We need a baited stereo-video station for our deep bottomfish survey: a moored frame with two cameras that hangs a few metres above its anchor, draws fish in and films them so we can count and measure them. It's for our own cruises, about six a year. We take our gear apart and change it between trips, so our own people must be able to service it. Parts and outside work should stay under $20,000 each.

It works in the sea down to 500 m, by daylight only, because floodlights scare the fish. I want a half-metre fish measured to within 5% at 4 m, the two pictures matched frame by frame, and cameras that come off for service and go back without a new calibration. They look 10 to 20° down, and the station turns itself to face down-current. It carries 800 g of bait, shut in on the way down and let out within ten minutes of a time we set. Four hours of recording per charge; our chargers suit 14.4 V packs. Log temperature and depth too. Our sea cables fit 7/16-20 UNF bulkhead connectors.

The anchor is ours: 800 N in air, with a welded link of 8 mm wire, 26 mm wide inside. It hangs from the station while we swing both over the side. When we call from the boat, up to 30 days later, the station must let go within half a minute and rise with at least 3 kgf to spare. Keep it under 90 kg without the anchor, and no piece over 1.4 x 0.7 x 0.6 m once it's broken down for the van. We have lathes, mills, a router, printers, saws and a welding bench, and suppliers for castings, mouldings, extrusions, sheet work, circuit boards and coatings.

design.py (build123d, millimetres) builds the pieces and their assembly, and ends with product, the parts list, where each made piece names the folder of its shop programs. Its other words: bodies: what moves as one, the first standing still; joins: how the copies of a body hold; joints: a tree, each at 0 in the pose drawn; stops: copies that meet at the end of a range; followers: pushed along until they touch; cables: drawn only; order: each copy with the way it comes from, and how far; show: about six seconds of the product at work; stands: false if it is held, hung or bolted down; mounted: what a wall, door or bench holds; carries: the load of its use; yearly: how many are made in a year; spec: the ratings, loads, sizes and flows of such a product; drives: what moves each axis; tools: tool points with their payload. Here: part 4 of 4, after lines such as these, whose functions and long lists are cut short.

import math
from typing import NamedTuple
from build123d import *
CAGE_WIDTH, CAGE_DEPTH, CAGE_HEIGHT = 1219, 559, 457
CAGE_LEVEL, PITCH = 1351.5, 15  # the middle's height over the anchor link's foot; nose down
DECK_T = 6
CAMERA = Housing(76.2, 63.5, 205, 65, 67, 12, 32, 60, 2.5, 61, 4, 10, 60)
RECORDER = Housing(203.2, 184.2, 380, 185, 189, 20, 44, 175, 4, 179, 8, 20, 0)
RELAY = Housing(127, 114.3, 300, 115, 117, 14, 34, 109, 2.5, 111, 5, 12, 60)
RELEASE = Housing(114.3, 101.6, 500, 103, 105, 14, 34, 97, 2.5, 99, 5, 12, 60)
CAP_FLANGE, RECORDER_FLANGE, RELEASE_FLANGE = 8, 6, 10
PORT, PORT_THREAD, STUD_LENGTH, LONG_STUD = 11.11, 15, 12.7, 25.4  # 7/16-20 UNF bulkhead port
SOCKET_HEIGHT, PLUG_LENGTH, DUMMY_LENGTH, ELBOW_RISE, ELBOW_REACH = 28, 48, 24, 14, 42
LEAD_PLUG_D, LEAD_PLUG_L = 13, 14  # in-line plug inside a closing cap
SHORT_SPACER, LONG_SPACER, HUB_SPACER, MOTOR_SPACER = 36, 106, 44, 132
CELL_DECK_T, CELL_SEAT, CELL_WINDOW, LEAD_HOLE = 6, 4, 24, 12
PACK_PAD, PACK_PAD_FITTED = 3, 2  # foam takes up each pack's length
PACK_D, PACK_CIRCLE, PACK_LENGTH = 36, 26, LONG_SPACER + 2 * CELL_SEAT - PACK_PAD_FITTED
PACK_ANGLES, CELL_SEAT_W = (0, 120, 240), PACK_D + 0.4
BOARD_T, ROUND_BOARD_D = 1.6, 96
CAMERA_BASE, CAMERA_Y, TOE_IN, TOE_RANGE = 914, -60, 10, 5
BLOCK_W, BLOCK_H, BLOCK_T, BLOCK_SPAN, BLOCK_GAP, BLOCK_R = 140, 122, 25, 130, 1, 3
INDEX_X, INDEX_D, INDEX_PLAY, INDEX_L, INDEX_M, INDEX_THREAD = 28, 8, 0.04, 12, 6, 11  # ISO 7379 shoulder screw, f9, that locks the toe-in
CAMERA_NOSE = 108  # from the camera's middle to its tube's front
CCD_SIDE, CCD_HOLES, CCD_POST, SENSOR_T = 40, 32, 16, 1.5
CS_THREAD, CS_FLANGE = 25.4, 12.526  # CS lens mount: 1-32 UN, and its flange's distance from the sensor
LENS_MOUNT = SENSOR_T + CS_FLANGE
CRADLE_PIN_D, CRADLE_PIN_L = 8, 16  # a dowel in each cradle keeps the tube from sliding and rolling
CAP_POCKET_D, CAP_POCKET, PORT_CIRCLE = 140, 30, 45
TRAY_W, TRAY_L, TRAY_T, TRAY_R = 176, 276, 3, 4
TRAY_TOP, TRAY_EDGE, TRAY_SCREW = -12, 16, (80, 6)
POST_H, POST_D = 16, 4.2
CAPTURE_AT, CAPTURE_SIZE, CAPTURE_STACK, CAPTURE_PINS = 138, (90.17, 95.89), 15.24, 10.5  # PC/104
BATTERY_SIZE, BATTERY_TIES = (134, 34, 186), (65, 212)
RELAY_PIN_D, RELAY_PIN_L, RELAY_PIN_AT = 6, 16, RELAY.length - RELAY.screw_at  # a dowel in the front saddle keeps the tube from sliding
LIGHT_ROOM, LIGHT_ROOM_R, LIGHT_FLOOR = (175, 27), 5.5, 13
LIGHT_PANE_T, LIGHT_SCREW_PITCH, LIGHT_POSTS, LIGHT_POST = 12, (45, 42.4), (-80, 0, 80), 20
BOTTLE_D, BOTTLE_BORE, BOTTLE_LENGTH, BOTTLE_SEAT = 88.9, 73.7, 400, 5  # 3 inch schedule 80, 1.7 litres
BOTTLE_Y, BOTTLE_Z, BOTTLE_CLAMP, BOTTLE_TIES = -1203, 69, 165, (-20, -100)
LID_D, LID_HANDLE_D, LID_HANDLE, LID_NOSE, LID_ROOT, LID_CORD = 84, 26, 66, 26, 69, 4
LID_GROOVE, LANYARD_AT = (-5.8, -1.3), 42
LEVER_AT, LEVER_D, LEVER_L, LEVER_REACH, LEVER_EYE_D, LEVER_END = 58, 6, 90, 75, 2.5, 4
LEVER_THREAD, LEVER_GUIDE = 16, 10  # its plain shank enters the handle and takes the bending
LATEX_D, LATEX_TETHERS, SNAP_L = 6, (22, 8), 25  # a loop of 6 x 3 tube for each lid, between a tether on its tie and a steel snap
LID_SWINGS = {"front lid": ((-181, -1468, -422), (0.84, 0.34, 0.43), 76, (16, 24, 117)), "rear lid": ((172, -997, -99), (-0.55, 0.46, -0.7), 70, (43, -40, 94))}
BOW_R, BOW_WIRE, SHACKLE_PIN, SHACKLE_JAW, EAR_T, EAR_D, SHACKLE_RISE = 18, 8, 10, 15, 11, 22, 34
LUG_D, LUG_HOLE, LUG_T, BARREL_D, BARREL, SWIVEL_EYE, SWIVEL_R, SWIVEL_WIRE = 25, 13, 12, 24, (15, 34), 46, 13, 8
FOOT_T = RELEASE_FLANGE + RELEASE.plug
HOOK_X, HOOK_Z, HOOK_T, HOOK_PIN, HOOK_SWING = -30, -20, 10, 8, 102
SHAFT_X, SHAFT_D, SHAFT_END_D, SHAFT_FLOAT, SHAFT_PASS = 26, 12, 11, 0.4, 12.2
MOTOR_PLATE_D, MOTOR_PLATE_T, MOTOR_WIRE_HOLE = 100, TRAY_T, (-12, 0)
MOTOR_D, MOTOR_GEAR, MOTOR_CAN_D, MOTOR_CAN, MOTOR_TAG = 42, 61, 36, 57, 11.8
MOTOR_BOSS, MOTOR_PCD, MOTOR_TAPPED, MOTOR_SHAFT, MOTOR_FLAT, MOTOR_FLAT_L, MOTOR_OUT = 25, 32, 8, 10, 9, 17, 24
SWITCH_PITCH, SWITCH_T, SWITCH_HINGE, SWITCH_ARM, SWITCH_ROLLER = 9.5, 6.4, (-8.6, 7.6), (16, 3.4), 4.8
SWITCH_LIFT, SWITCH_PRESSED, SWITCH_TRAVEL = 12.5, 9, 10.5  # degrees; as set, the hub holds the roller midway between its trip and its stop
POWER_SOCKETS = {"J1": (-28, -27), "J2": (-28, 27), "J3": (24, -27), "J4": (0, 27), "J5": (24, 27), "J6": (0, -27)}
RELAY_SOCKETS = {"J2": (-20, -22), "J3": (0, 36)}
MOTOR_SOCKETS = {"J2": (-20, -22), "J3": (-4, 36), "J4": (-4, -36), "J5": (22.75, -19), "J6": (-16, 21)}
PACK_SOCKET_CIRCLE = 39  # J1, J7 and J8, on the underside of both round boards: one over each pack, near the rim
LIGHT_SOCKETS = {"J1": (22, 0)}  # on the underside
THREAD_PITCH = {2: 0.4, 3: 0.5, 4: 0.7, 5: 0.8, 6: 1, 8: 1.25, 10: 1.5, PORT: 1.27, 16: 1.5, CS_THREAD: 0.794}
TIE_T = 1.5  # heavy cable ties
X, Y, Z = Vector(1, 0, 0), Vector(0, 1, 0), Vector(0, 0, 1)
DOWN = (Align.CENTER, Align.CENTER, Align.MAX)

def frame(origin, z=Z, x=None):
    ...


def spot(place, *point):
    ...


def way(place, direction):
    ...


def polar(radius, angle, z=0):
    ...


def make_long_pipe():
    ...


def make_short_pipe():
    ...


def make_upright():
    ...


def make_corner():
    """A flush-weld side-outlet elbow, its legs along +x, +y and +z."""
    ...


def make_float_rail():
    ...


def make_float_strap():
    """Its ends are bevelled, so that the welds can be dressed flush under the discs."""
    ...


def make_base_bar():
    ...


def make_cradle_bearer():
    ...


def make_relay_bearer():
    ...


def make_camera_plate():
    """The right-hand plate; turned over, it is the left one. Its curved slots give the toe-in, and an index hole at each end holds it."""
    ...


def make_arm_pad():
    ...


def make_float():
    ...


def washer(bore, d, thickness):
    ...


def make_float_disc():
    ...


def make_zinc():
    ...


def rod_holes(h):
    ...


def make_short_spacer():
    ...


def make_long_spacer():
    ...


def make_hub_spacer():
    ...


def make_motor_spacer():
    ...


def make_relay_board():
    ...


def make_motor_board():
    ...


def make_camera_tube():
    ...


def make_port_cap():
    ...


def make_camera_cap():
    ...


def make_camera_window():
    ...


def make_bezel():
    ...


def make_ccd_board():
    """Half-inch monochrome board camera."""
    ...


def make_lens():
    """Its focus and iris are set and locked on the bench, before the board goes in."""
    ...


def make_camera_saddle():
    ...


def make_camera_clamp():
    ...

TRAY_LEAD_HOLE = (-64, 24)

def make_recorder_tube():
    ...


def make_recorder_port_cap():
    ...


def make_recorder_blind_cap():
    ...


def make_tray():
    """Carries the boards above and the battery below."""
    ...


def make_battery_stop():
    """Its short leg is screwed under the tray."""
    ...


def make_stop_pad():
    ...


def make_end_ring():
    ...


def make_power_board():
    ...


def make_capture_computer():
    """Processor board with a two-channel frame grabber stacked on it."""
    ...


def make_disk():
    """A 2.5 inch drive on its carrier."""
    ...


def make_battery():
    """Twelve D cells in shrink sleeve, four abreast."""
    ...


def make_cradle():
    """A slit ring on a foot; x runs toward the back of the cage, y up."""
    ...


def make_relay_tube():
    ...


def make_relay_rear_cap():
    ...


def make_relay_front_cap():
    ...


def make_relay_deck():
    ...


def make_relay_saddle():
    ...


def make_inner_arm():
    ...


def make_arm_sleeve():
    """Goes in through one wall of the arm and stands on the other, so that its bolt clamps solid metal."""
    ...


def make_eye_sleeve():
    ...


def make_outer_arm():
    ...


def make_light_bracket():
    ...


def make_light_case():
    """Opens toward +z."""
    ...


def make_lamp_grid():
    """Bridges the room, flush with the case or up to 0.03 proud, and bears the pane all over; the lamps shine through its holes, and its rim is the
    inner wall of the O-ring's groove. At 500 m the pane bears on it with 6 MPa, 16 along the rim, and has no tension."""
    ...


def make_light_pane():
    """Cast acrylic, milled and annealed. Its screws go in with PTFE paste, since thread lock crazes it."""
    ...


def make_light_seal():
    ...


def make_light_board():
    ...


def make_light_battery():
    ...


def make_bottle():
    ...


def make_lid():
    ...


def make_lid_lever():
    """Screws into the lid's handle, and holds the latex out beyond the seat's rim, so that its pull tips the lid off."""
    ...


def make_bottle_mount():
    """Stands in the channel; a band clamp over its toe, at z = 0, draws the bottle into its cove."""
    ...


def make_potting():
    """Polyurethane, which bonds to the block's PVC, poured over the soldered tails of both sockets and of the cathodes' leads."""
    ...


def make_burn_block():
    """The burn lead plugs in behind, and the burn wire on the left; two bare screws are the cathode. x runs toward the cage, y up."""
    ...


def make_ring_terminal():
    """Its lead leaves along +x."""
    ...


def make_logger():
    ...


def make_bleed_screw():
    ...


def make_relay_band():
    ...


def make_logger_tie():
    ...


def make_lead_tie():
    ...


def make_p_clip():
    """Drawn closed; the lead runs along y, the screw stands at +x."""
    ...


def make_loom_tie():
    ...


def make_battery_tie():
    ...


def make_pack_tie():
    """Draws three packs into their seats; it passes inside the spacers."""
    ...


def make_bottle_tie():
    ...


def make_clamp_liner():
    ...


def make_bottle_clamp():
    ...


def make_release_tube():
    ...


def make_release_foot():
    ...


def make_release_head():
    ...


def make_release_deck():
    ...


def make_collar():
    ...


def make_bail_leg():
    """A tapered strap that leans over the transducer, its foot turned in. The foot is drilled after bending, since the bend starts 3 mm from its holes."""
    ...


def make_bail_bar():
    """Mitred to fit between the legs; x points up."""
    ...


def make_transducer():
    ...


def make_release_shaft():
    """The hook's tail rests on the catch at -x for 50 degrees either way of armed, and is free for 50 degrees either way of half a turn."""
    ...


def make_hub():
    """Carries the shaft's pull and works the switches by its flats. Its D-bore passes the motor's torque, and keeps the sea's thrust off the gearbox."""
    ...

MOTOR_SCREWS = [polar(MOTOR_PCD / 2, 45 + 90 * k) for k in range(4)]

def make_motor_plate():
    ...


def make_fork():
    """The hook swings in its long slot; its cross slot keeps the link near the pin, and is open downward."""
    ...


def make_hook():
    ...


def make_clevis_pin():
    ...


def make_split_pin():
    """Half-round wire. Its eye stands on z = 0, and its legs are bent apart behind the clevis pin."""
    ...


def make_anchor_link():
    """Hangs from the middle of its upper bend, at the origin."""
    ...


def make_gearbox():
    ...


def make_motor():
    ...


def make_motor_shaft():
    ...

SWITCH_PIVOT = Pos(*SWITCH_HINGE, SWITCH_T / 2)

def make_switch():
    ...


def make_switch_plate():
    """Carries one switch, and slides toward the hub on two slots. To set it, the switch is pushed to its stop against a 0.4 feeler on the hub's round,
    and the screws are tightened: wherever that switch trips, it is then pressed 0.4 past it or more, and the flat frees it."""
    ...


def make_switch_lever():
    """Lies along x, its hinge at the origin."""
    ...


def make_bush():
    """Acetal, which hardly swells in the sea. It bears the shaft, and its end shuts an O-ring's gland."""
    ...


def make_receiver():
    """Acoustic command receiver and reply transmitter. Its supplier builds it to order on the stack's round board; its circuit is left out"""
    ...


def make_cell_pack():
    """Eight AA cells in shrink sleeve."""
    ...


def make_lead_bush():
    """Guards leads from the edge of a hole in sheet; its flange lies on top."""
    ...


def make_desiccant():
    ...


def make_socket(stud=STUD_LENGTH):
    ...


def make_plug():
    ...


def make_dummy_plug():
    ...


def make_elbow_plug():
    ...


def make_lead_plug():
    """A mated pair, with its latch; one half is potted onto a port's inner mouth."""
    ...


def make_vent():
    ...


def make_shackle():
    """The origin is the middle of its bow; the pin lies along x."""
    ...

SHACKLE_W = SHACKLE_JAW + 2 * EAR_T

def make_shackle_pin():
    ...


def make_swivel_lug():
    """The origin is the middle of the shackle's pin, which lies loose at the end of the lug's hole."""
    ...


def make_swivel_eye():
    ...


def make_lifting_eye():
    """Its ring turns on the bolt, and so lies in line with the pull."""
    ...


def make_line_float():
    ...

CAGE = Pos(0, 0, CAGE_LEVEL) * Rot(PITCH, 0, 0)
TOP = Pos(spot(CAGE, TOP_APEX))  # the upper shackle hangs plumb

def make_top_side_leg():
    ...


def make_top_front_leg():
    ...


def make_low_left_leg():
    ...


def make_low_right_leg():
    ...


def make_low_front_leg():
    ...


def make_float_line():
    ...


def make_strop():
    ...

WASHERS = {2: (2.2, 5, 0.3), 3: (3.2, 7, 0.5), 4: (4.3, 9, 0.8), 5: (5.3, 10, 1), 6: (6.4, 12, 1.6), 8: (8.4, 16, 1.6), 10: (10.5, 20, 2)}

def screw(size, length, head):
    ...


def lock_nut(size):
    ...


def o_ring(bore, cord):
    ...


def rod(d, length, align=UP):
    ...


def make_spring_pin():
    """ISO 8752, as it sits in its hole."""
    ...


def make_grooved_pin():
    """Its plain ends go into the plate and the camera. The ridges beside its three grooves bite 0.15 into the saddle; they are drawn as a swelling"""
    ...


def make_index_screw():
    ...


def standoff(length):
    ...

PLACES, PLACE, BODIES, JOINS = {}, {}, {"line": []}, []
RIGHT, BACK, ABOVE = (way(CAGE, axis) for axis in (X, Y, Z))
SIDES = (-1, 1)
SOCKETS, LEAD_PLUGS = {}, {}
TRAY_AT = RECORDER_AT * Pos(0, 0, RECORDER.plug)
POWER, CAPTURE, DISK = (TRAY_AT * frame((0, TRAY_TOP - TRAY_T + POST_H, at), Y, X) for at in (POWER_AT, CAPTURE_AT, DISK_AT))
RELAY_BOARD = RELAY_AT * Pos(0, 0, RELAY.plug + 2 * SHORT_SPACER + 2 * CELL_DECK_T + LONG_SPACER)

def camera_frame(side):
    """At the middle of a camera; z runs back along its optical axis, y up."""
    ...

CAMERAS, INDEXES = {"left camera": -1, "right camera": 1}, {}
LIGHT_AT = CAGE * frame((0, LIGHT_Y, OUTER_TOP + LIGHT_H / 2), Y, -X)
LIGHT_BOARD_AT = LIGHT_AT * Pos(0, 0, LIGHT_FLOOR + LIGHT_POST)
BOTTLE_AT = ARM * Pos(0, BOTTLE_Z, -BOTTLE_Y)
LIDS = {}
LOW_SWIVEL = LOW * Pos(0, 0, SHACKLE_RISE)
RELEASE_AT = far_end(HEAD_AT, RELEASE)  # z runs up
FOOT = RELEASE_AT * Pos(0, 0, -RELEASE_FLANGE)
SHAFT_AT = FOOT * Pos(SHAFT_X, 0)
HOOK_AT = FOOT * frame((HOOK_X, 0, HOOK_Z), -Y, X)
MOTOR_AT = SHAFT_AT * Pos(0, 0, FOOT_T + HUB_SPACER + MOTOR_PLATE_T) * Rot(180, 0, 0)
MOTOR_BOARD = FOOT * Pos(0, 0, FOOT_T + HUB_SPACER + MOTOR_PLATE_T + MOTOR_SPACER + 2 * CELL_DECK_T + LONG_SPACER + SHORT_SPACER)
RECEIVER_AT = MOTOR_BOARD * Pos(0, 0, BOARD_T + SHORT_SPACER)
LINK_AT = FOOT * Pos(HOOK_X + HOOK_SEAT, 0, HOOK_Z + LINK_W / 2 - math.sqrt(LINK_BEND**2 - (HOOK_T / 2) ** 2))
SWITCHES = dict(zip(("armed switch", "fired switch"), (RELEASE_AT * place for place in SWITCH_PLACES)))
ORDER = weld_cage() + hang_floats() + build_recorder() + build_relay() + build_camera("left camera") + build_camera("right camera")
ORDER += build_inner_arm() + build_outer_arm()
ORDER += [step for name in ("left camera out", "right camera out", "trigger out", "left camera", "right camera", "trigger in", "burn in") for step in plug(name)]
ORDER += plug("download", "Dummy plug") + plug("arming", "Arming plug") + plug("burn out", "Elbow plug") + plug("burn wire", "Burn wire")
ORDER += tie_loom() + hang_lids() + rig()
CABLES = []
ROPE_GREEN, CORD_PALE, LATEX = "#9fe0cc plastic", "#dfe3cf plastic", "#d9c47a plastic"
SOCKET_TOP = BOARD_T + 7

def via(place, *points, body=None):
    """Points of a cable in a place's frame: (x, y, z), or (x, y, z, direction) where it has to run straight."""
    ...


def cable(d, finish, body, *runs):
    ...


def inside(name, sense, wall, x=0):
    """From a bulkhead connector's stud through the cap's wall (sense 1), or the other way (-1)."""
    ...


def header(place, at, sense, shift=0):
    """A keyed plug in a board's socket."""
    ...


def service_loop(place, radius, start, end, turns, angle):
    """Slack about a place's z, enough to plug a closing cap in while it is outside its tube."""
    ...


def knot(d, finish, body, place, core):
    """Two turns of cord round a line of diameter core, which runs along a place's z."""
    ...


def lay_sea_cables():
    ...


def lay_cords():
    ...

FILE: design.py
def rig_lids():
    """Shut, each lid is pulled along the bottle's right side by its latex, from the farther tie. The front loop is stretched from 123 to 310 and the
    rear one from 82 to 205, which is 40 N each, on a lever 33 beyond the seat's rim. On the left a lanyard holds against it, drawn to 40 N.
    Both lanyards hook into the burn wire's loop, which is bare for 3 mm. When that parts, 1.3 N m tips each lid off, and its latex keeps it."""
    along_bottle = ((150, -BOTTLE_LENGTH / 2), (154, -BOTTLE_CLAMP), (164, BOTTLE_TIES[1]), (178, BOTTLE_TIES[0]), (173, -6, Z), (180, 0, -Y), (187, -6, -Z),
                    (180, BOTTLE_TIES[0]))
    tip = SOCKET_HEIGHT + DUMMY_LENGTH
    cable(1, "stainless steel", "cage", via(SOCKETS["burn wire"][1], (0, 0, tip, Z), (0, 0, tip + 4, Z)),
          via(BOTTLE_AT, *[(*polar(BOTTLE_D / 2 + 3.2, angle, z), *heading) for angle, z, *heading in along_bottle]))
    lanyards = ([(-76, -1042, -172), (-58, -1058, -200), (-10, -1086, -194), (52, -1120, -170), (108, -1170, -129), (157, -1170, -110), (179, -1170, -88),
                 (215, -1170, -46), (225, -1170, -28), (230, -1170, -14), (242, -1170, -14), (240, -1170, -26), (227, -1170, -31)],
                [(48, -1158, -84), (78, -1156, -110), (102, -1168, -116), (131, -1170, -118), (156, -1170, -92), (175, -1170, -85), (210, -1170, -43)])
    for (body, lid), tie_at, tether, lanyard, side in zip(LIDS.items(), BOTTLE_TIES[::-1], LATEX_TETHERS, lanyards, (-X, X)):
        tied = BOTTLE_AT * Pos(BOTTLE_D / 2 + TIE_T, 0, tie_at)
        eye = spot(lid, LEVER_REACH, 0, LEVER_AT)
        run = spot(tied, LATEX_D, 0, 0) - eye
        line, ring = frame(eye, run, BACK.cross(run)), run.length - tether
        cable(3, "black plastic", "cage", via(tied, (0, 0, 0)), via(line, (0, 0, ring, -Z)))
        for splay in (-0.4 * X, 0.4 * X):
            cable(LATEX_D, LATEX, "cage", via(line, (0, 0, ring, splay - Z)), via(line, (0, 0, SNAP_L, -splay - Z), body=body))
        across = Y if way(lid, Y).dot(run) < 0 else -Y
        cable(1.6, "stainless steel", body, via(line, (0, 0, SNAP_L)), via(lid * Pos(LEVER_REACH, 0, LEVER_AT), *[(*(k * LEVER_D / 2 * across), across) for k in SIDES]),
              via(line, (0, 0, SNAP_L - 2)))
        # a knot sets the lanyard's length
        cable(3, CORD_PALE, body, via(lid, *[(k * side.X * LID_HANDLE_D / 2, 0, LANYARD_AT, side) for k in SIDES]), via(CAGE, *lanyard))
    cable(LATEX_D - 1, LATEX, "rear lid", via(line, (0, 0, SNAP_L + 8)), via(CAGE, (109, -1160, -30)))  # its knot's tail
    knot(LATEX_D - 1, LATEX, "rear lid", line * Pos(0, 0, SNAP_L + 8), LATEX_D)
    for k, d, finish in ((4, 2, "black plastic"), (6, 3, CORD_PALE), (7, 3, CORD_PALE)):  # a small tie and two knots keep the lanyards' ends together
        knot(d, finish, "front lid", CAGE * frame(lanyards[0][k], Vector(lanyards[0][k + 1]) - Vector(lanyards[0][k - 1])), 4)
    cable(2, "black plastic", "front lid", via(CAGE, lanyards[0][7], (200, -1170, -22)))  # a tie's tail


def wire_housings():
    red, black, grey, coax = "red plastic", "black plastic", "grey plastic", "brown plastic"

    def to_cap(name):
        """Into the in-line plug behind a socket."""
        return via(LEAD_PLUGS[name], (0, 0, LEAD_PLUG_L, -Z))

    for name, pair in LEAD_PLUGS.items():  # from each in-line plug on to its socket's stud
        body, seat = SOCKETS[name]
        cable(3, grey, body, via(pair, (0, 0, 0, -Z)), via(seat, (0, 0, -STUD_LENGTH, Z)))
    for body, side in CAMERAS.items():
        nose, stage = camera_frame(side) * Pos(0, 0, -CAMERA_NOSE), CAMERA.plug + CCD_POST + BOARD_T + 16
        cable(4, grey, body, via(nose, (0, 0, stage, Z)), service_loop(nose, 20, stage + 26, stage + 66, 2, 0), to_cap(body))
    # Recorder: the leads rise in the cap's pocket and pass over the tray's flange.
    wall, deck = RECORDER_FLANGE + RECORDER.plug - CAP_POCKET, 2 * BOARD_T + CAPTURE_STACK + 2.5
    for name, shift, over, grabber in (("left camera out", -2.5, (30, 26), (17, 20)), ("right camera out", 2.5, (52, 24), (17, -20))):
        cable(2.5, red, "cage", inside(name, 1, wall, -2), via(TRAY_AT, (*over, 2, Z)), header(POWER, POWER_SOCKETS["J4"], -1, shift))
        cable(2.5, coax, "cage", inside(name, 1, wall, 2), via(TRAY_AT, (over[0] + 4, over[1] + 4, 2, Z), (over[0] + 4, 40, 90, Z)),
              via(CAPTURE, (*grabber, deck, -Z)))
    cable(4, grey, "cage", inside("download", 1, wall), via(TRAY_AT, (-10, 45, 80, Z)), via(CAPTURE, (-17, 20, deck, -Z)))
    cable(2, grey, "cage", inside("download", 1, wall, 3), via(TRAY_AT, (4, 44, 40, Z)), header(POWER, POWER_SOCKETS["J6"], -1))
    cable(6, "clear", "cage", inside("purge", 1, wall), via(TRAY_AT, (-16, 22, -14), (-26, 56, 14), (-26, 62, 80, Z), (-26, 62, TRAY_L - 20, Z)))  # purge hose
    cable(3, red, "cage", inside("arming", 1, wall), via(TRAY_AT, (-34, 24, 4, Z)), header(POWER, POWER_SOCKETS["J2"], -1))
    cable(3, grey, "cage", header(POWER, POWER_SOCKETS["J5"], 1), via(TRAY_AT, (14, 21, 2, -Z), (4, -10, -16, -Y)), inside("trigger out", -1, wall))
    hole_x, hole_z = TRAY_LEAD_HOLE
    cable(4, red, "cage", via(TRAY_AT, (hole_x + 14, TRAY_TOP - TRAY_T - BATTERY_SIZE[1] / 2, (TRAY_L - BATTERY_SIZE[2]) / 2, -Z),
                              (hole_x, TRAY_TOP - TRAY_T, hole_z, Y), (hole_x + 14, 28, 52, Z)),
          header(POWER, POWER_SOCKETS["J1"], -1))
    cable(4, red, "cage", header(POWER, POWER_SOCKETS["J3"], 1), via(TRAY_AT, (38, 28, 98)), via(CAPTURE, (40, 20, BOARD_T, -Z)))
    cable(3, grey, "cage", via(CAPTURE, (-17, -20, deck, Z)), via(TRAY_AT, (-24, 38, 180, Z)), via(DISK, (-36, 20, BOARD_T + 9.5, -Z)))

    def riser(board, socket, lane, shift=0):
        """Up through a round board's middle and over into a socket."""
        x, y, _ = lane
        crest = ((x + socket[0] + shift) / 2, (y + socket[1]) / 2, SOCKET_TOP + 13)
        return via(board, (x, y, -2, Z), (x, y, SOCKET_TOP, Z), crest) + header(board, socket, -1, shift)

    def packs(body, board):
        """Each pack's lead rises through the open window, and plugs in under the board."""
        for angle in PACK_ANGLES:
            cable(2.5, red, body, via(board * Rot(0, 0, angle), (PACK_CIRCLE, 0, CELL_SEAT - SHORT_SPACER - CELL_DECK_T, Z),
                                      (PACK_SOCKET_CIRCLE, 0, BOARD_T - SOCKET_TOP, Z)))

    lanes = [polar(3.6, angle) for angle in (250, 300, 350, 60)]
    packs("cage", RELAY_BOARD)
    cable(3, grey, "cage", inside("trigger in", 1, CAP_FLANGE + RELAY.plug), via(RELAY_BOARD, (0, 0, -SHORT_SPACER, Z)),
          riser(RELAY_BOARD, RELAY_SOCKETS["J2"], lanes[0]))
    cable(3, red, "cage", header(RELAY_BOARD, RELAY_SOCKETS["J3"], 1), service_loop(RELAY_BOARD, 36, 26, 31, 1, 150), via(RELAY_BOARD, (-12, -4, 19, X)),
          to_cap("burn out"))
    cable(1.6, red, "cage", via(SOCKETS["burn in"][1], (0, 0, -LONG_STUD, -Z)), via(SOCKETS["burn wire"][1], (0, 0, -STUD_LENGTH, Z)))
    for finish, side in zip((red, black), SIDES):
        cable(1.4, finish, "cage", via(LIGHT_AT, (-8.15, 6 * side, LIGHT_FLOOR + 9, X), (4, 6 * side, LIGHT_FLOOR + 12)),
              via(LIGHT_BOARD_AT, (LIGHT_SOCKETS["J1"][0] - 6, side, -2.5, X)))
    # Release: the leads run up between the packs.
    packs("release", MOTOR_BOARD)
    climb = lambda lane: via(MOTOR_BOARD, (lane.X, lane.Y, -SHORT_SPACER - LONG_SPACER - 2 * CELL_DECK_T - 2, Z), (lane.X, lane.Y, -SHORT_SPACER, Z))
    for place, socket, side, lane in zip(SWITCHES.values(), ("J4", "J3"), SIDES, lanes[1::2]):
        cable(2.5, grey, "release", via(place, (0.8, -9.3, SWITCH_T / 2, -Y), (0, -20, SWITCH_T + 1)),
              via(RELEASE_AT, (MOTOR_WIRE_HOLE[0] - 3, side * 9, RELEASE.plug + HUB_SPACER - 11), (MOTOR_WIRE_HOLE[0], side * 2, RELEASE.plug + HUB_SPACER - 2, Z),
                  (MOTOR_WIRE_HOLE[0], side * 2, RELEASE.plug + MOTOR_SPACER, Z)),
              climb(lane), riser(MOTOR_BOARD, MOTOR_SOCKETS[socket], lane))
    tags = -MOTOR_GEAR - MOTOR_CAN - 4
    for finish, side, lane, run in ((red, -1, lanes[0], [(-MOTOR_TAG, 0, tags, -X)]),
                                    (black, 1, lanes[2], [(MOTOR_TAG, 1.6, tags, Y), (0, 12, tags, -X), (-15, 8, tags + 1)])):
        cable(1.6, finish, "release", via(MOTOR_AT, *run), via(MOTOR_AT, (lane.X - SHAFT_X, -lane.Y, tags - 11, -Z)), climb(lane)[1:],
              riser(MOTOR_BOARD, MOTOR_SOCKETS["J2"], lane, side * 1.25))
    can, coil = polar(26, 0, BOARD_T + 8), polar(26, 240, BOARD_T + 15)
    cable(4, grey, "release", header(MOTOR_BOARD, MOTOR_SOCKETS["J5"], 1),
          via(RECEIVER_AT, (2.5, 0, -1, Z), (2.5, 0, can.Z, Z), (can.X / 2, 0, can.Z + 13), (*can, -Z)))
    cable(3, coax, "release", via(RECEIVER_AT, (*coil, Z)), service_loop(RECEIVER_AT, 24, 30, 36, 1.25, 300), to_cap("transducer"))
    cable(3, red, "release", header(MOTOR_BOARD, MOTOR_SOCKETS["J6"], 1), via(RECEIVER_AT, (-2.5, 0, -1, Z), (-2.5, 0, can.Z, Z)),
          service_loop(RECEIVER_AT, 40, 23, 30, 0.5, 200), to_cap("release arming"))


lay_sea_cables()
lay_cords()
rig_lids()
wire_housings()


def copies(piece, shape):
    return [place * shape for place in PLACES[piece]]


if __name__ == "__main__":
    assembly = Compound(children=[
        *copies("Corner", make_corner()),  # Corner
        *copies("Long pipe", make_long_pipe()),  # Long pipe
        *copies("Short pipe", make_short_pipe()),  # Short pipe
        *copies("Upright", make_upright()),  # Upright

        *copies("Base bar", make_base_bar()),  # Base bar
        *copies("Cradle bearer", make_cradle_bearer()),  # Cradle bearer
        *copies("Relay bearer", make_relay_bearer()),  # Relay bearer
        *copies("Camera plate", make_camera_plate()),  # Camera plate
        *copies("Float rail", make_float_rail()),  # Float rail
        *copies("Float strap", make_float_strap()),  # Float strap
        *copies("Arm pad", make_arm_pad()),  # Arm pad
        *copies("Float", make_float()),  # Float
        *copies("Float disc", make_float_disc()),  # Float disc
        *copies("Tray", make_tray()),  # Tray
        *copies("Battery", make_battery()),  # Battery
        *copies("Battery tie", make_battery_tie()),  # Battery tie
        *copies("Battery stop", make_battery_stop()),  # Battery stop
        *copies("Stop pad", make_stop_pad()),  # Stop pad
        *copies("Lead bush", make_lead_bush()),  # Lead bush
        *copies("Power board", make_power_board()),  # Power board
        *copies("Capture computer", make_capture_computer()),  # Capture computer
        *copies("Disk", make_disk()),  # Disk
        *copies("End ring", make_end_ring()),  # End ring
        *copies("Recorder port cap", make_recorder_port_cap()),  # Recorder port cap
        *copies("Socket", make_socket()),  # Socket
        *copies("Data socket", make_socket()),  # Data socket
        *copies("Vent", make_vent()),  # Vent
        *copies("Zinc anode", make_zinc()),  # Zinc anode
        *copies("Recorder blind cap", make_recorder_blind_cap()),  # Recorder blind cap
        *copies("Desiccant", make_desiccant()),  # Desiccant
        *copies("Recorder tube", make_recorder_tube()),  # Recorder tube
        *copies("Cradle", make_cradle()),  # Cradle
        *copies("Relay rear cap", make_relay_rear_cap()),  # Relay rear cap
        *copies("Short spacer", make_short_spacer()),  # Short spacer
        *copies("Relay deck", make_relay_deck()),  # Relay deck
        *copies("Cell pack", make_cell_pack()),  # Cell pack
        *copies("Pack tie", make_pack_tie()),  # Pack tie
        *copies("Long spacer", make_long_spacer()),  # Long spacer
        *copies("Relay board", make_relay_board()),  # Relay board
        *copies("Relay front cap", make_relay_front_cap()),  # Relay front cap
        *copies("Lead plug", make_lead_plug()),  # Lead plug
        *copies("Relay tube", make_relay_tube()),  # Relay tube
        *copies("Relay band", make_relay_band()),  # Relay band
        *copies("Relay saddle", make_relay_saddle()),  # Relay saddle
        *copies("Port cap", make_port_cap()),  # Port cap
        *copies("Camera window", make_camera_window()),  # Camera window
        *copies("Bezel", make_bezel()),  # Bezel
        *copies("CCD board", make_ccd_board()),  # CCD board
        *copies("Lens", make_lens()),  # Lens
        *copies("Camera cap", make_camera_cap()),  # Camera cap
        *copies("Camera tube", make_camera_tube()),  # Camera tube
        *copies("Camera saddle", make_camera_saddle()),  # Camera saddle
        *copies("Camera clamp", make_camera_clamp()),  # Camera clamp
        *copies("Grooved pin", make_grooved_pin()),  # Grooved pin
        *copies("Index screw", make_index_screw()),  # Index screw
        *copies("Inner arm", make_inner_arm()),  # Inner arm
        *copies("Logger", make_logger()),  # Logger
        *copies("Logger tie", make_logger_tie()),  # Logger tie
        *copies("Arm sleeve", make_arm_sleeve()),  # Arm sleeve
        *copies("Eye sleeve", make_eye_sleeve()),  # Eye sleeve
        *copies("Lifting eye", make_lifting_eye()),  # Lifting eye
        *copies("Outer arm", make_outer_arm()),  # Outer arm
        *copies("Light bracket", make_light_bracket()),  # Light bracket
        *copies("Light case", make_light_case()),  # Light case
        *copies("Light battery", make_light_battery()),  # Light battery
        *copies("Light board", make_light_board()),  # Light board
        *copies("Lamp grid", make_lamp_grid()),  # Lamp grid
        *copies("Light seal", make_light_seal()),  # Light seal
        *copies("Light pane", make_light_pane()),  # Light pane
        *copies("Burn block", make_burn_block()),  # Burn block
        *copies("Potting", make_potting()),  # Potting
        *copies("Long socket", make_socket(LONG_STUD)),  # Long socket
        *copies("Burn wire", make_dummy_plug()),  # Burn wire
        *copies("Ring terminal", make_ring_terminal()),  # Ring terminal
        *copies("Bottle", make_bottle()),  # Bottle
        *copies("Bottle mount", make_bottle_mount()),  # Bottle mount
        *copies("Clamp liner", make_clamp_liner()),  # Clamp liner
        *copies("Bottle clamp", make_bottle_clamp()),  # Bottle clamp
        *copies("Bottle tie", make_bottle_tie()),  # Bottle tie
        *copies("Bleed screw", make_bleed_screw()),  # Bleed screw
        *copies("Plug", make_plug()),  # Plug
        *copies("Dummy plug", make_dummy_plug()),  # Dummy plug
        *copies("Arming plug", make_dummy_plug()),  # Arming plug
        *copies("Elbow plug", make_elbow_plug()),  # Elbow plug
        *copies("Loom tie", make_loom_tie()),  # Loom tie
        *copies("Lead tie", make_lead_tie()),  # Lead tie
        *copies("P-clip", make_p_clip()),  # P-clip
        *copies("Lid", make_lid()),  # Lid
        *copies("Lid lever", make_lid_lever()),  # Lid lever
        *copies("Shackle", make_shackle()),  # Shackle
        *copies("Shackle pin", make_shackle_pin()),  # Shackle pin
        *copies("Top front leg", make_top_front_leg()),  # Top front leg
        *copies("Top side leg", make_top_side_leg()),  # Top side leg
        *copies("Low front leg", make_low_front_leg()),  # Low front leg
        *copies("Low left leg", make_low_left_leg()),  # Low left leg
        *copies("Low right leg", make_low_right_leg()),  # Low right leg
        *copies("Swivel lug", make_swivel_lug()),  # Swivel lug
        *copies("Swivel eye", make_swivel_eye()),  # Swivel eye
        *copies("Float line", make_float_line()),  # Float line
        *copies("Line float", make_line_float()),  # Line float
        *copies("Strop", make_strop()),  # Strop
        *copies("Release foot", make_release_foot()),  # Release foot
        *copies("Bush", make_bush()),  # Bush
        *copies("Release shaft", make_release_shaft()),  # Release shaft
        *copies("Hub", make_hub()),  # Hub
        *copies("Spring pin", make_spring_pin()),  # Spring pin
        *copies("Switch plate", make_switch_plate()),  # Switch plate
        *copies("Switch", make_switch()),  # Switch
        *copies("Switch lever", make_switch_lever()),  # Switch lever
        *copies("Hub spacer", make_hub_spacer()),  # Hub spacer
        *copies("Motor plate", make_motor_plate()),  # Motor plate
        *copies("Gearbox", make_gearbox()),  # Gearbox
        *copies("Motor", make_motor()),  # Motor
        *copies("Motor shaft", make_motor_shaft()),  # Motor shaft
        *copies("Motor spacer", make_motor_spacer()),  # Motor spacer
        *copies("Release deck", make_release_deck()),  # Release deck
        *copies("Motor board", make_motor_board()),  # Motor board
        *copies("Receiver", make_receiver()),  # Receiver
        *copies("Release head", make_release_head()),  # Release head
        *copies("Transducer", make_transducer()),  # Transducer
        *copies("Bail leg", make_bail_leg()),  # Bail leg
        *copies("Bail bar", make_bail_bar()),  # Bail bar
        *copies("Release tube", make_release_tube()),  # Release tube
        *copies("Collar", make_collar()),  # Collar
        *copies("Fork", make_fork()),  # Fork
        *copies("Hook", make_hook()),  # Hook
        *copies("Clevis pin", make_clevis_pin()),  # Clevis pin
        *copies("Split pin", make_split_pin()),  # Split pin
        *copies("Anchor link", make_anchor_link()),  # Anchor link
        *copies("Bolt M5x12", screw(5, 12, "hexagon")),  # Bolt M5x12
        *copies("Bolt M6x65", screw(6, 65, "hexagon")),  # Bolt M6x65
        *copies("Bolt M8x25", screw(8, 25, "hexagon")),  # Bolt M8x25
        *copies("Bolt M8x55", screw(8, 55, "hexagon")),  # Bolt M8x55
        *copies("Bolt M8x80", screw(8, 80, "hexagon")),  # Bolt M8x80
        *copies("Bolt M10x190", screw(10, 190, "hexagon")),  # Bolt M10x190
        *copies("Clinch standoff", washer(3, POST_D, POST_H)),  # Clinch standoff
        *copies("Dowel 6x16", rod(RELAY_PIN_D, RELAY_PIN_L)),  # Dowel 6x16
        *copies("Dowel 8x16", rod(CRADLE_PIN_D, CRADLE_PIN_L)),  # Dowel 8x16
        *copies("Lock nut M4", lock_nut(4)),  # Lock nut M4
        *copies("Lock nut M6", lock_nut(6)),  # Lock nut M6
        *copies("Lock nut M8", lock_nut(8)),  # Lock nut M8
        *copies("Lock nut M10", lock_nut(10)),  # Lock nut M10
        *copies("O-ring 12x2", o_ring(12, 2)),  # O-ring 12x2
        *copies("O-ring 51x2", o_ring(51, 2)),  # O-ring 51x2
        *copies("O-ring 60x2.5", o_ring(CAMERA.root, CAMERA.cord)),  # O-ring 60x2.5
        *copies("O-ring 69x4", o_ring(69, 4)),  # O-ring 69x4
        *copies("O-ring 97x2.5", o_ring(RELEASE.root, RELEASE.cord)),  # O-ring 97x2.5
        *copies("O-ring 109x2.5", o_ring(RELAY.root, RELAY.cord)),  # O-ring 109x2.5
        *copies("O-ring 175x4", o_ring(RECORDER.root, RECORDER.cord)),  # O-ring 175x4
        *copies("Pack pad", washer(CELL_WINDOW, PACK_D, PACK_PAD)),  # Pack pad
        *copies("Rod M4x210", rod(4, 210, DOWN)),  # Rod M4x210
        *copies("Rod M4x390", rod(4, 390, DOWN)),  # Rod M4x390
        *copies("Screw M2x10", screw(2, 10, "socket")),  # Screw M2x10
        *copies("Screw M3x6", screw(3, 6, "socket")),  # Screw M3x6
        *copies("Screw M3x10", screw(3, 10, "socket")),  # Screw M3x10
        *copies("Screw M3x20", screw(3, 20, "socket")),  # Screw M3x20
        *copies("Screw M4x8", screw(4, 8, "socket")),  # Screw M4x8
        *copies("Screw M4x10", screw(4, 10, "socket")),  # Screw M4x10
        *copies("Screw M4x16", screw(4, 16, "socket")),  # Screw M4x16
        *copies("Screw M5x12", screw(5, 12, "socket")),  # Screw M5x12
        *copies("Screw M5x16", screw(5, 16, "socket")),  # Screw M5x16
        *copies("Screw M6x20", screw(6, 20, "socket")),  # Screw M6x20
        *copies("Screw M8x25", screw(8, 25, "socket")),  # Screw M8x25
        *copies("Screw M8x40", screw(8, 40, "socket")),  # Screw M8x40
        *copies("Screw M8x70", screw(8, 70, "socket")),  # Screw M8x70
        *copies("Set screw M6x12", screw(6, 12, "none")),  # Set screw M6x12
        *copies("Standoff M3x16", standoff(16)),  # Standoff M3x16
        *copies("Standoff M3x20", standoff(20)),  # Standoff M3x20
        *copies("Sunk screw M3x10", screw(3, 10, "countersunk")),  # Sunk screw M3x10
        *copies("Sunk screw M4x10", screw(4, 10, "countersunk")),  # Sunk screw M4x10
        *copies("Sunk screw M5x12", screw(5, 12, "countersunk")),  # Sunk screw M5x12
        *copies("Sunk screw M8x20", screw(8, 20, "countersunk")),  # Sunk screw M8x20
        *copies("Washer M2", washer(*WASHERS[2])),  # Washer M2
        *copies("Washer M3", washer(*WASHERS[3])),  # Washer M3
        *copies("Washer M4", washer(*WASHERS[4])),  # Washer M4
        *copies("Washer M5", washer(*WASHERS[5])),  # Washer M5
        *copies("Washer M6", washer(*WASHERS[6])),  # Washer M6
        *copies("Washer M8", washer(*WASHERS[8])),  # Washer M8
        *copies("Washer M10", washer(*WASHERS[10])),  # Washer M10
    ])


def made(piece, material, finish):
    return {piece: {"folder": piece.lower().replace(" ", "_"), "material": material, "finish": finish}}


def bought(piece, name, material, finish, grams, *threads, **more):
    return {piece: {"bought": name, "material": material, "finish": finish, "grams": grams, **({"threads": list(threads)} if threads else {}), **more}}


def thread(male, d, start, end, x=0, y=0):
    return {"male": male, "d": d, "pitch": THREAD_PITCH[d], "from": [x, y, start], "to": [x, y, end]}


def standard(piece):
    """Screws, nuts, washers, dowels and rods are A4 stainless, O-rings nitrile."""
    kind, _, size = piece.rpartition(" ")
    norm = {"Screw": "ISO4762", "Bolt": "ISO4017", "Sunk screw": "ISO10642", "Set screw": "ISO4026", "Lock nut": "ISO10511", "Washer": "ISO7089",
            "Dowel": "ISO2338", "Rod": "ROD", "O-ring": "ORING"}.get(kind)
    look = {"material": "rubber NBR", "finish": "black rubber"} if kind == "O-ring" else {"material": STAINLESS, "finish": "stainless steel"}
    return {piece: {"bought": f"{norm} {size}", **look}} if norm else {}


ALLOY, SHEET, ACETAL, STAINLESS = "aluminium 6061-T6", "aluminium 5052-H32", "acetal (POM)", "stainless steel 316"
BLACK, GREY, WHITE, PVC_GREY, GREEN = "black anodised", "#8b918c anodised", "white paint", "#7f868a plastic", ROPE_GREEN
STUD, SLEEVE = thread(True, PORT, 0, -STUD_LENGTH), thread(False, 16, -12, 0)
GEAR_MOTOR = "planetary gear motor 42 mm, four stages, 12 V, 12 rpm, 8 N m at 1.6 A"
MICROSWITCH = "snap-action limit switch 19.8 x 10.2 x 6.4 with a roller lever, changeover, 5 A, solder tags"
SWIVEL = "eye and lug swivel 10 mm, 316, 600 kg"
ROPE = "three-strand laid polypropylene cord 8 mm, 1000 kg"
SYNTACTIC = "hollow glass spheres in epoxy"

PIECES = {}
for entry in (
    *[made(piece, ALLOY, "aluminium") for piece in ("Long pipe", "Short pipe", "Upright", "Base bar", "Cradle bearer", "Relay bearer", "Camera plate",
                                                    "Float rail", "Float strap",
                                                    "Arm pad", "Inner arm", "Outer arm", "Light bracket", "Light case", "Recorder tube", "Short spacer",
                                                    "Long spacer", "Hub spacer", "Motor spacer", "Arm sleeve", "Eye sleeve", "Motor plate",
                                                    "Battery stop", "Switch plate")],
    *[made(piece, ALLOY, BLACK) for piece in ("Camera tube", "Port cap", "Camera cap", "Bezel", "Recorder port cap", "Recorder blind cap", "Fork", "Lamp grid")],
    *[made(piece, ALLOY, GREY) for piece in ("Relay tube", "Relay rear cap", "Relay front cap")],
    *[made(piece, ALLOY, WHITE) for piece in ("Release tube", "Release head", "Release foot")],
    *[made(piece, ACETAL, "black plastic") for piece in ("Float disc", "Camera saddle", "Camera clamp", "Cradle", "Relay saddle", "End ring", "Relay deck",
                                                         "Release deck", "Bush", "Collar")],
    *[made(piece, STAINLESS, "stainless steel") for piece in ("Release shaft", "Hub", "Hook")],
    *[made(piece, "PVC", PVC_GREY) for piece in ("Bottle", "Lid", "Bottle mount")],
    *[made(piece, "acrylic", "clear") for piece in ("Camera window", "Light pane")],
    *[made(piece, "FR4", "green") for piece in ("Power board", "Relay board", "Light board", "Motor board")],
    made("Tray", SHEET, "aluminium"),
    made("Burn block", "PVC", "black plastic"),
    made("Lid lever", "phosphor bronze", "phosphor bronze"),
    *[made(piece, STAINLESS, WHITE) for piece in ("Bail leg", "Bail bar")],
    bought("Corner", "flush-weld side-outlet elbow for 1 1/4 inch schedule 40 pipe", ALLOY, "aluminium", 105),
    bought("Float", "rigid syntactic buoyancy block 305 x 432 x 152, 400 kg/m3, 500 m, drilled and coated", SYNTACTIC, "#f0401c paint", 8000),
    bought("Line float", "rigid syntactic line float 160 x 135 x 180, 500 m", SYNTACTIC, "#efe6c8 paint", 1550),  # 3.87 litres at the blocks' 400 kg/m3
    bought("Battery", "NiMH battery pack 12 x D, 14.4 V 9 Ah, with thermistor and fuse", "PVC", "blue plastic", 2100),
    bought("Cell pack", "alkaline battery pack 8 x AA, 12 V 2.8 Ah, with a keyed 2-way plug (JST XH)", "PVC", "blue plastic", 200),
    bought("Light battery", "alkaline battery 6LR61 with snap connector, 9 V 0.55 Ah", "steel", "black paint", 47),
    bought("Capture computer", "PC/104 computer with two-channel video capture, 9 to 18 V 15 W", "FR4", "green plastic", 240),
    bought("Disk", "hard disk 2.5 inch 80 GB on carrier, 5 V 2.5 W", "aluminium", "aluminium", 150),
    bought("CCD board", "board camera, 1/2 inch monochrome CCD 768 x 494, CS mount, 12 to 24 V 3 W", "FR4", "green plastic", 35,
           thread(False, CS_THREAD, -LENS_MOUNT, 5 - LENS_MOUNT)),
    bought("Lens", "wide-angle lens 3.8 mm f/0.8, CS mount", "aluminium", "black paint", 55, thread(True, CS_THREAD, 0, 4)),
    bought("Receiver", "acoustic command receiver and transmitter module 12 V 0.1 W", "FR4", "green plastic", 70),
    bought("Transducer", "acoustic transducer 17 kHz, 7/16-20 stud with O-ring", "polyurethane", "black plastic", 90, STUD),
    bought("Logger", "temperature and pressure logger 48 x 300, self-contained, 600 m", "titanium grade 2", "#c9cdcb paint", 600),
    *[bought(piece, f"underwater bulkhead connector 7/16-20 x {stud} with O-ring, {contacts} contacts, 300 V {amps} A", STAINLESS, "black plastic", grams,
             thread(True, PORT, 0, -stud), thread(True, 16, SOCKET_HEIGHT - 14, SOCKET_HEIGHT))
      for piece, stud, contacts, amps, grams in (("Socket", STUD_LENGTH, 4, 10, 45), ("Long socket", LONG_STUD, 4, 10, 52), ("Data socket", STUD_LENGTH, 8, 5, 45))],
    bought("Plug", "underwater in-line plug with locking sleeve, keyed, 4 contacts, 10 A", "acetal", "black plastic", 25, SLEEVE),
    bought("Elbow plug", "underwater right-angle plug with locking sleeve, keyed, 4 contacts, 10 A", "acetal", "black plastic", 30, SLEEVE),
    bought("Dummy plug", "underwater dummy plug with locking sleeve", "acetal", "black plastic", 15, SLEEVE),
    bought("Arming plug", "underwater shorting plug with locking sleeve, pins 1-2 and 3-4 bridged, 10 A", "acetal", "black plastic", 15, SLEEVE),
    bought("Vent", "pressure relief plug 7/16-20 with O-ring", STAINLESS, "stainless steel", 28, STUD),
    bought("Lead plug", "keyed in-line plug and socket with latch, 4 contacts, 5 A", "pa66", "white plastic", 2),
    bought("Zinc anode", "sacrificial zinc disc 25 x 10, for an M5 screw", "zinc", "zinc steel", 32),
    bought("Lead bush", "push-in cable bush, bore 9, for a 12 hole, nylon", "pa66", "black plastic", 0.4),
    bought("Desiccant", "silica gel sachet 2 g", "paper", "white plastic", 2),
    bought("Gearbox", GEAR_MOTOR, "steel and zinc", "steel", 420, *[thread(False, 4, 0, -MOTOR_TAPPED, at.X, at.Y) for at in MOTOR_SCREWS]),
    bought("Motor", GEAR_MOTOR, "zinc steel", "grey zinc steel", 215),
    bought("Motor shaft", GEAR_MOTOR, "steel C45", "steel", 18),
    bought("Switch", MICROSWITCH, "pbt", "black plastic", 1.6),
    bought("Switch lever", MICROSWITCH, "stainless steel 301", "stainless steel", 0.25),
    bought("Light seal", "O-ring 126 x 2 NBR, laid in a long groove", "rubber NBR", "black rubber", 1.5),
    bought("Burn wire", "burn wire link, coated 316 wire 0.8, moulded into an underwater plug with locking sleeve", "acetal", "black plastic", 17, SLEEVE),
    bought("Ring terminal", "ring lug for M5 with a heat-shrink crimp sleeve, 1.5 mm2", "copper, tinned", "red plastic", 0.6),
    bought("Potting", "two-part polyurethane potting resin, 21 ml", "polyurethane", "black plastic", 23),
    bought("Bleed screw", "thumb screw M4 x 8, 316, with acetal head 26", ACETAL, "white plastic", 10, thread(True, 4, 0, -8)),
    bought("Pack pad", "self-adhesive foam washer 24 x 36 x 3, closed-cell EPDM", "foam", "black rubber", 0.3),
    bought("Stop pad", "self-adhesive foam pad 30 x 50 x 3, closed-cell EPDM", "foam", "black rubber", 0.7),
    bought("P-clip", "nylon P-clip 6 mm, 10 wide, M4, black", "pa6", "black plastic", 0.65, flexible=True),
    bought("Spring pin", "slotted spring pin ISO 8752 4 x 24, heavy duty, 11.24 kN", "spring steel", "oiled spring steel", 1.4),
    bought("Grooved pin", "grooved pin ISO 8742 8 x 32, grooves in its middle third, 316", STAINLESS, "stainless steel", 12.5),
    bought("Index screw", "shoulder screw 8 x 12, M6, ISO 7379, 316", STAINLESS, "stainless steel", 11.9, thread(True, INDEX_M, -INDEX_L, -INDEX_L - INDEX_THREAD)),
    bought("Clevis pin", "clevis pin ISO2341 B 8 x 35, 2 mm cross hole, 316", STAINLESS, "stainless steel", 17.2),
    bought("Split pin", "opened split pin ISO1234 2 x 16, in 8 mm pin, 316", STAINLESS, "stainless steel", 0.4, flexible=True),
    bought("Bottle clamp", "worm-drive band clamp 90 to 110, 12 wide, 316", STAINLESS, "stainless steel", 40, flexible=True),
    bought("Clamp liner", "rubber liner band 20 x 1.5", "rubber EPDM", "black rubber", 11),
    bought("Bottle tie", "cable tie 9 x 500, nylon, 780 N", "pa66", "black plastic", 7, flexible=True),
    bought("Relay band", "cable tie 9 x 500, nylon, 780 N", "pa66", "black plastic", 10, flexible=True),
    *[bought(piece, "cable tie 4.8 x 300, nylon, 220 N", "pa66", "black plastic", 2, flexible=True) for piece in ("Loom tie", "Logger tie", "Lead tie", "Pack tie")],
    bought("Battery tie", "cable tie 7.6 x 370, nylon, 540 N", "pa66", "black plastic", 6, flexible=True),
    bought("Shackle", "shackle 8 mm, 316, 600 kg", STAINLESS, "stainless steel", 90,
           {"male": False, "d": SHACKLE_PIN, "pitch": 1.5, "from": [-SHACKLE_JAW / 2, 0, SHACKLE_RISE], "to": [-SHACKLE_W / 2, 0, SHACKLE_RISE]}),
    bought("Shackle pin", "screw pin M10 for a shackle, 316", STAINLESS, "stainless steel", 32, thread(True, SHACKLE_PIN, EAR_T - SHACKLE_W, -SHACKLE_W)),
    bought("Swivel lug", SWIVEL, STAINLESS, "stainless steel", 55),
    bought("Swivel eye", SWIVEL, STAINLESS, "stainless steel", 70),
    bought("Lifting eye", "swivelling lifting eye M10 x 62, long shank, 300 kg at any angle, 316", STAINLESS, "stainless steel", 150, thread(True, 10, -30, -62)),
    bought("Anchor link", "welded long link 8 mm, 316, 600 kg", STAINLESS, "stainless steel", 76),
    *[bought(piece, ROPE, "rope", GREEN, grams) for piece, grams in (("Top front leg", 45), ("Top side leg", 40), ("Low front leg", 35), ("Low left leg", 35),
                                                                      ("Low right leg", 35), ("Float line", 25), ("Strop", 12))],
    {"Clinch standoff": {"bought": f"STANDOFF M3x{POST_H}"}},
    *[bought(f"Standoff M3x{length}", f"brass pillar M3 x {length}, male and female", "brass", "brass", 0.22 * length,
             thread(True, 3, -0.75, -6), thread(False, 3, length, length - 6)) for length in (CCD_POST, LIGHT_POST)],
    *[standard(piece) for piece in PLACES],
):
    PIECES.update(entry)
for piece, h in (("Relay rear cap", RELAY), ("Release foot", RELEASE)):
    PIECES[piece]["threads"] = [thread(False, hole.d, h.plug, h.plug - hole.thread, hole.at.X, hole.at.Y) for hole in rod_holes(h)]
PIECES["Lid lever"]["threads"] = [thread(True, LEVER_D, 0, LEVER_THREAD)]
PIECES["Lid"]["threads"] = [{**thread(False, LEVER_D, 0, 0), "from": [-LID_HANDLE_D / 2, 0, LEVER_AT], "to": [LID_HANDLE_D / 2 - LEVER_GUIDE, 0, LEVER_AT]}]


def hinge(name, on, moves, place, axis, travel=None, **more):
    return {"name": name, "type": "hinge", "on": on, "moves": moves, "at": list(place.position), "axis": list(way(place, axis)),
            **({"range": travel} if travel else {}), **more}


def slide(name, on, moves, place, axis, travel, **more):
    return {**hinge(name, on, moves, place, axis, travel, **more), "type": "slide"}


def lids_at(poses):
    return {f"{body}.{swing}": angle for body, pose in zip(LID_SWINGS, poses) for swing, angle in zip(("tilt", "lean", "turn"), pose)}


SHUT = lids_at([(0, 0, angle) for _, _, angle, _ in LID_SWINGS.values()])
CLEAR = lids_at([pose for *_, pose in LID_SWINGS.values()])
INDEX_OUT = 360 * (INDEX_L + INDEX_THREAD + 1) / THREAD_PITCH[INDEX_M]

product = {
    "name": "Baited stereo-video station",
    "yearly": 6,
    "pieces": PIECES,
    "bodies": BODIES,
    "joins": JOINS,

    "joints": [
        hinge("heading", "line", "top swivel", TOP * Pos(0, 0, SHACKLE_RISE + BARREL[0] + 4), Z, holds_by="load"),
        # The trim is set by the bridle legs' lengths; it is taken as a swing on the upper shackle's pin
        hinge("pitch", "top swivel", "cage", TOP * Pos(0, 0, SHACKLE_RISE), X, [10 - PITCH, 20 - PITCH], slack=True, holds_by="load"),
        *[hinge(body.replace("camera", "toe-in"), "cage", body, camera_frame(side) * Pos(0, -(BLOCK_H + DECK_T) / 2, -BLOCK_SPAN / 2), -side * Y, [-TOE_RANGE, 0],
                after={index: INDEX_OUT}, holds_by=[f"Camera saddle-{side + 2}", f"Camera plate-{(side + 3) // 2}"])
          for (body, side), index in zip(CAMERAS.items(), INDEXES)],
        *[{**hinge(index, body, index, place, Z, [0, INDEX_OUT], comes_out=True), "type": "screw", "pitch": THREAD_PITCH[INDEX_M]}
          for body, (index, place) in zip(CAMERAS, INDEXES.items())],
        # The lids have no pins: they hang on their latex
        *[{**hinge(body, "cage", body, CAGE * Pos(at), Vector(axis).normalized(), slack=True), "type": "ball"} for body, (at, axis, *_) in LID_SWINGS.items()],
        # On its shackle and strop the release swings farther, and in both planes; its sway in a current is taken as one swing on the pin
        hinge("release swing", "cage", "low swivel", LOW_SWIVEL, X, [-20, 20], slack=True, holds_by="load"),
        hinge("release spin", "low swivel", "release", LOW_SWIVEL * Pos(0, 0, BARREL[0] + 4), Z, holds_by="load"),
        hinge("release shaft", "release", "release shaft", SHAFT_AT * Pos(0, 0, FOOT_T / 2), Z, [0, 360]),  # half a turn fires, the next half arms
        *[hinge(body, "release", body, place * SWITCH_PIVOT, -Z, [-pressed, SWITCH_TRAVEL - pressed])
          for (body, place), pressed in zip(SWITCHES.items(), (0, SWITCH_PRESSED))],
        hinge("hook", "release", "hook", HOOK_AT, -Z, [0, HOOK_SWING], after={"release shaft": 180}, holds_by=["Hook-1", "Release shaft-1"]),
        # The link hangs in the fork's cross slot and falls away with the anchor; its fall is taken as a slide
        slide("anchor link", "release", "anchor link", LINK_AT, -Z, [0, 150], comes_out=True),
    ],
    "stops": [{"joint": "hook", "at": HOOK_SWING, "between": ["Hook-1", "Fork-1"]}],
    "followers": [{"joint": body, "between": [f"Switch lever-{k}", "Hub-1"], "toward": -1} for k, body in enumerate(SWITCHES, 1)]
                 + [{"joint": "anchor link", "between": ["Anchor link-1", "Hook-1"], "toward": 1}],
    # Catch, bushes and seals ask 1.5 N m on the mooring at 500 m, 2.5 under the anchor on deck and 7.1 at the 250 kg working load (friction 0.6).
    # The motor gives 5.5 N m an ampere, runs at full voltage and is cut at 2 A; it coasts 2 degrees.
    "drives": [{"joint": "release shaft", "by": ["Gearbox-1", "Motor shaft-1"], "rated": 8, "peak": 10, "speed": 45}],
    "tools": [{"on": "Bottle-1", "at": list(BOTTLE_AT.position), "payload_kg": 0.8}],
    # Rails; each board makes its own 5 V for its controller, which sleeps at under 30 microamperes. Each LM2936 has a 22 uF tantalum on its output.
    #   Recorder: NiMH pack, 14.4 V, 1.6 A, through a 4 A fuse and the arming plug; the power board's timer switches the computer and both cameras.
    #     A charger plugs in in place of the arming plug, and reads the pack's thermistor. Both vents are out meanwhile, and air is blown in
    #     at the middle one, whose hose leads to the housing's far end.
    #     The power board's sockets for battery (J1), cameras (J4), arming plug (J2) and computer (J3) have 3, 4, 5 and 6 ways, so none can be swapped.
    #     The deck lead on the download socket bridges the power board's J6: that wakes the computer without a burn, and the computer sets the timer by J3.
    #   Relay housing: three alkaline packs, each on its own plug and behind a diode, 12 V, fused at 2 A; 0.5 A through the sea parts the burn wire in about 5 minutes.
    #   Sync light: one block, 9 V, 90 mA in a flash, through a 0.2 A resettable fuse; it sleeps until a magnet starts it. The logger has its own cell.
    #   Release: two 12 V rails, each with a 3 A fuse and a bridge in the release's own arming plug (J6); with that out it draws nothing and cannot fire.
    #     Listening: two alkaline packs (J1, J7) feed the controller and the receiver, which is switched on for 1 s in 4; the deck unit calls for 5 s.
    #       That is 2.4 mA: armed for 40 days it takes 2.3 Ah of the 4.8 that they give at 6 C. A receiver that stayed on would last 23 days.
    #     Firing: the third pack (J8) feeds only the motor, 0.3 to 2 A for 4 s. The listening packs help it through a diode, and cannot draw on it.
    # Cameras: power from the power board's J4, video by coax to the capture card, in one sea cable each. The disk hangs on the computer.
    # Burn wire: the relay board's J3, by the burn lead to the arm; called from the power board's J5 by the trigger cable, and timed out.
    # Release motor: the motor board's MOSFET at J2. Armed and fired switches: its J4 and J3. Transducer: coax to the receiver, which is on its J5.
    # Stop: the recorder's arming plug cuts the recorder, the cameras and the trigger; the release's cuts its motor.
    "cables": CABLES,
    "order": ORDER,
    "show": [
        {"move": CLEAR, "seconds": 0.5},
        {"move": {**SHUT, **dict.fromkeys(INDEXES, INDEX_OUT)}, "seconds": 0.4},
        {"move": {"heading": 35, "pitch": 5, "release swing": -5, "left toe-in": -TOE_RANGE, "right toe-in": -TOE_RANGE}, "seconds": 1},
        {"move": {"heading": 0, "pitch": 0, "release swing": 0, "release spin": 40, "left toe-in": 0, "right toe-in": 0}, "seconds": 1},
        {"move": dict.fromkeys(INDEXES, 0), "seconds": 0.3},
        {"move": CLEAR, "seconds": 0.2},
        {"move": dict.fromkeys(CLEAR, 0), "seconds": 0.5},
        {"light": True, "move": {"release shaft": 180}, "seconds": 4, "steady": True},
        {"move": {"hook": HOOK_SWING}, "seconds": 0.7},
    ],
    "carries": [{"on": ["Anchor link-1"], "newtons": 800, "way": list(way(FOOT, -Z))}],  # the concrete anchor, lifted in air; the release lines up with its pull
    "stands": False,
    "mounted": ["Line float-1"],
    "spec": {"grams": 68000 + 8000,
             "size": [CAGE_WIDTH, None, None], "volts": 14.4, "watts": 23.5, "run_hours": 4,
             "flows": [{"of": "sea water", "bar": 0, "in": list(spot(BOTTLE_AT, 0, 0, BOTTLE_SEAT - BOTTLE_LENGTH / 2)),  # through the open bottle
                        "out": list(spot(BOTTLE_AT, 0, 0, BOTTLE_LENGTH / 2 - BOTTLE_SEAT)), "bore": 70}]},
}
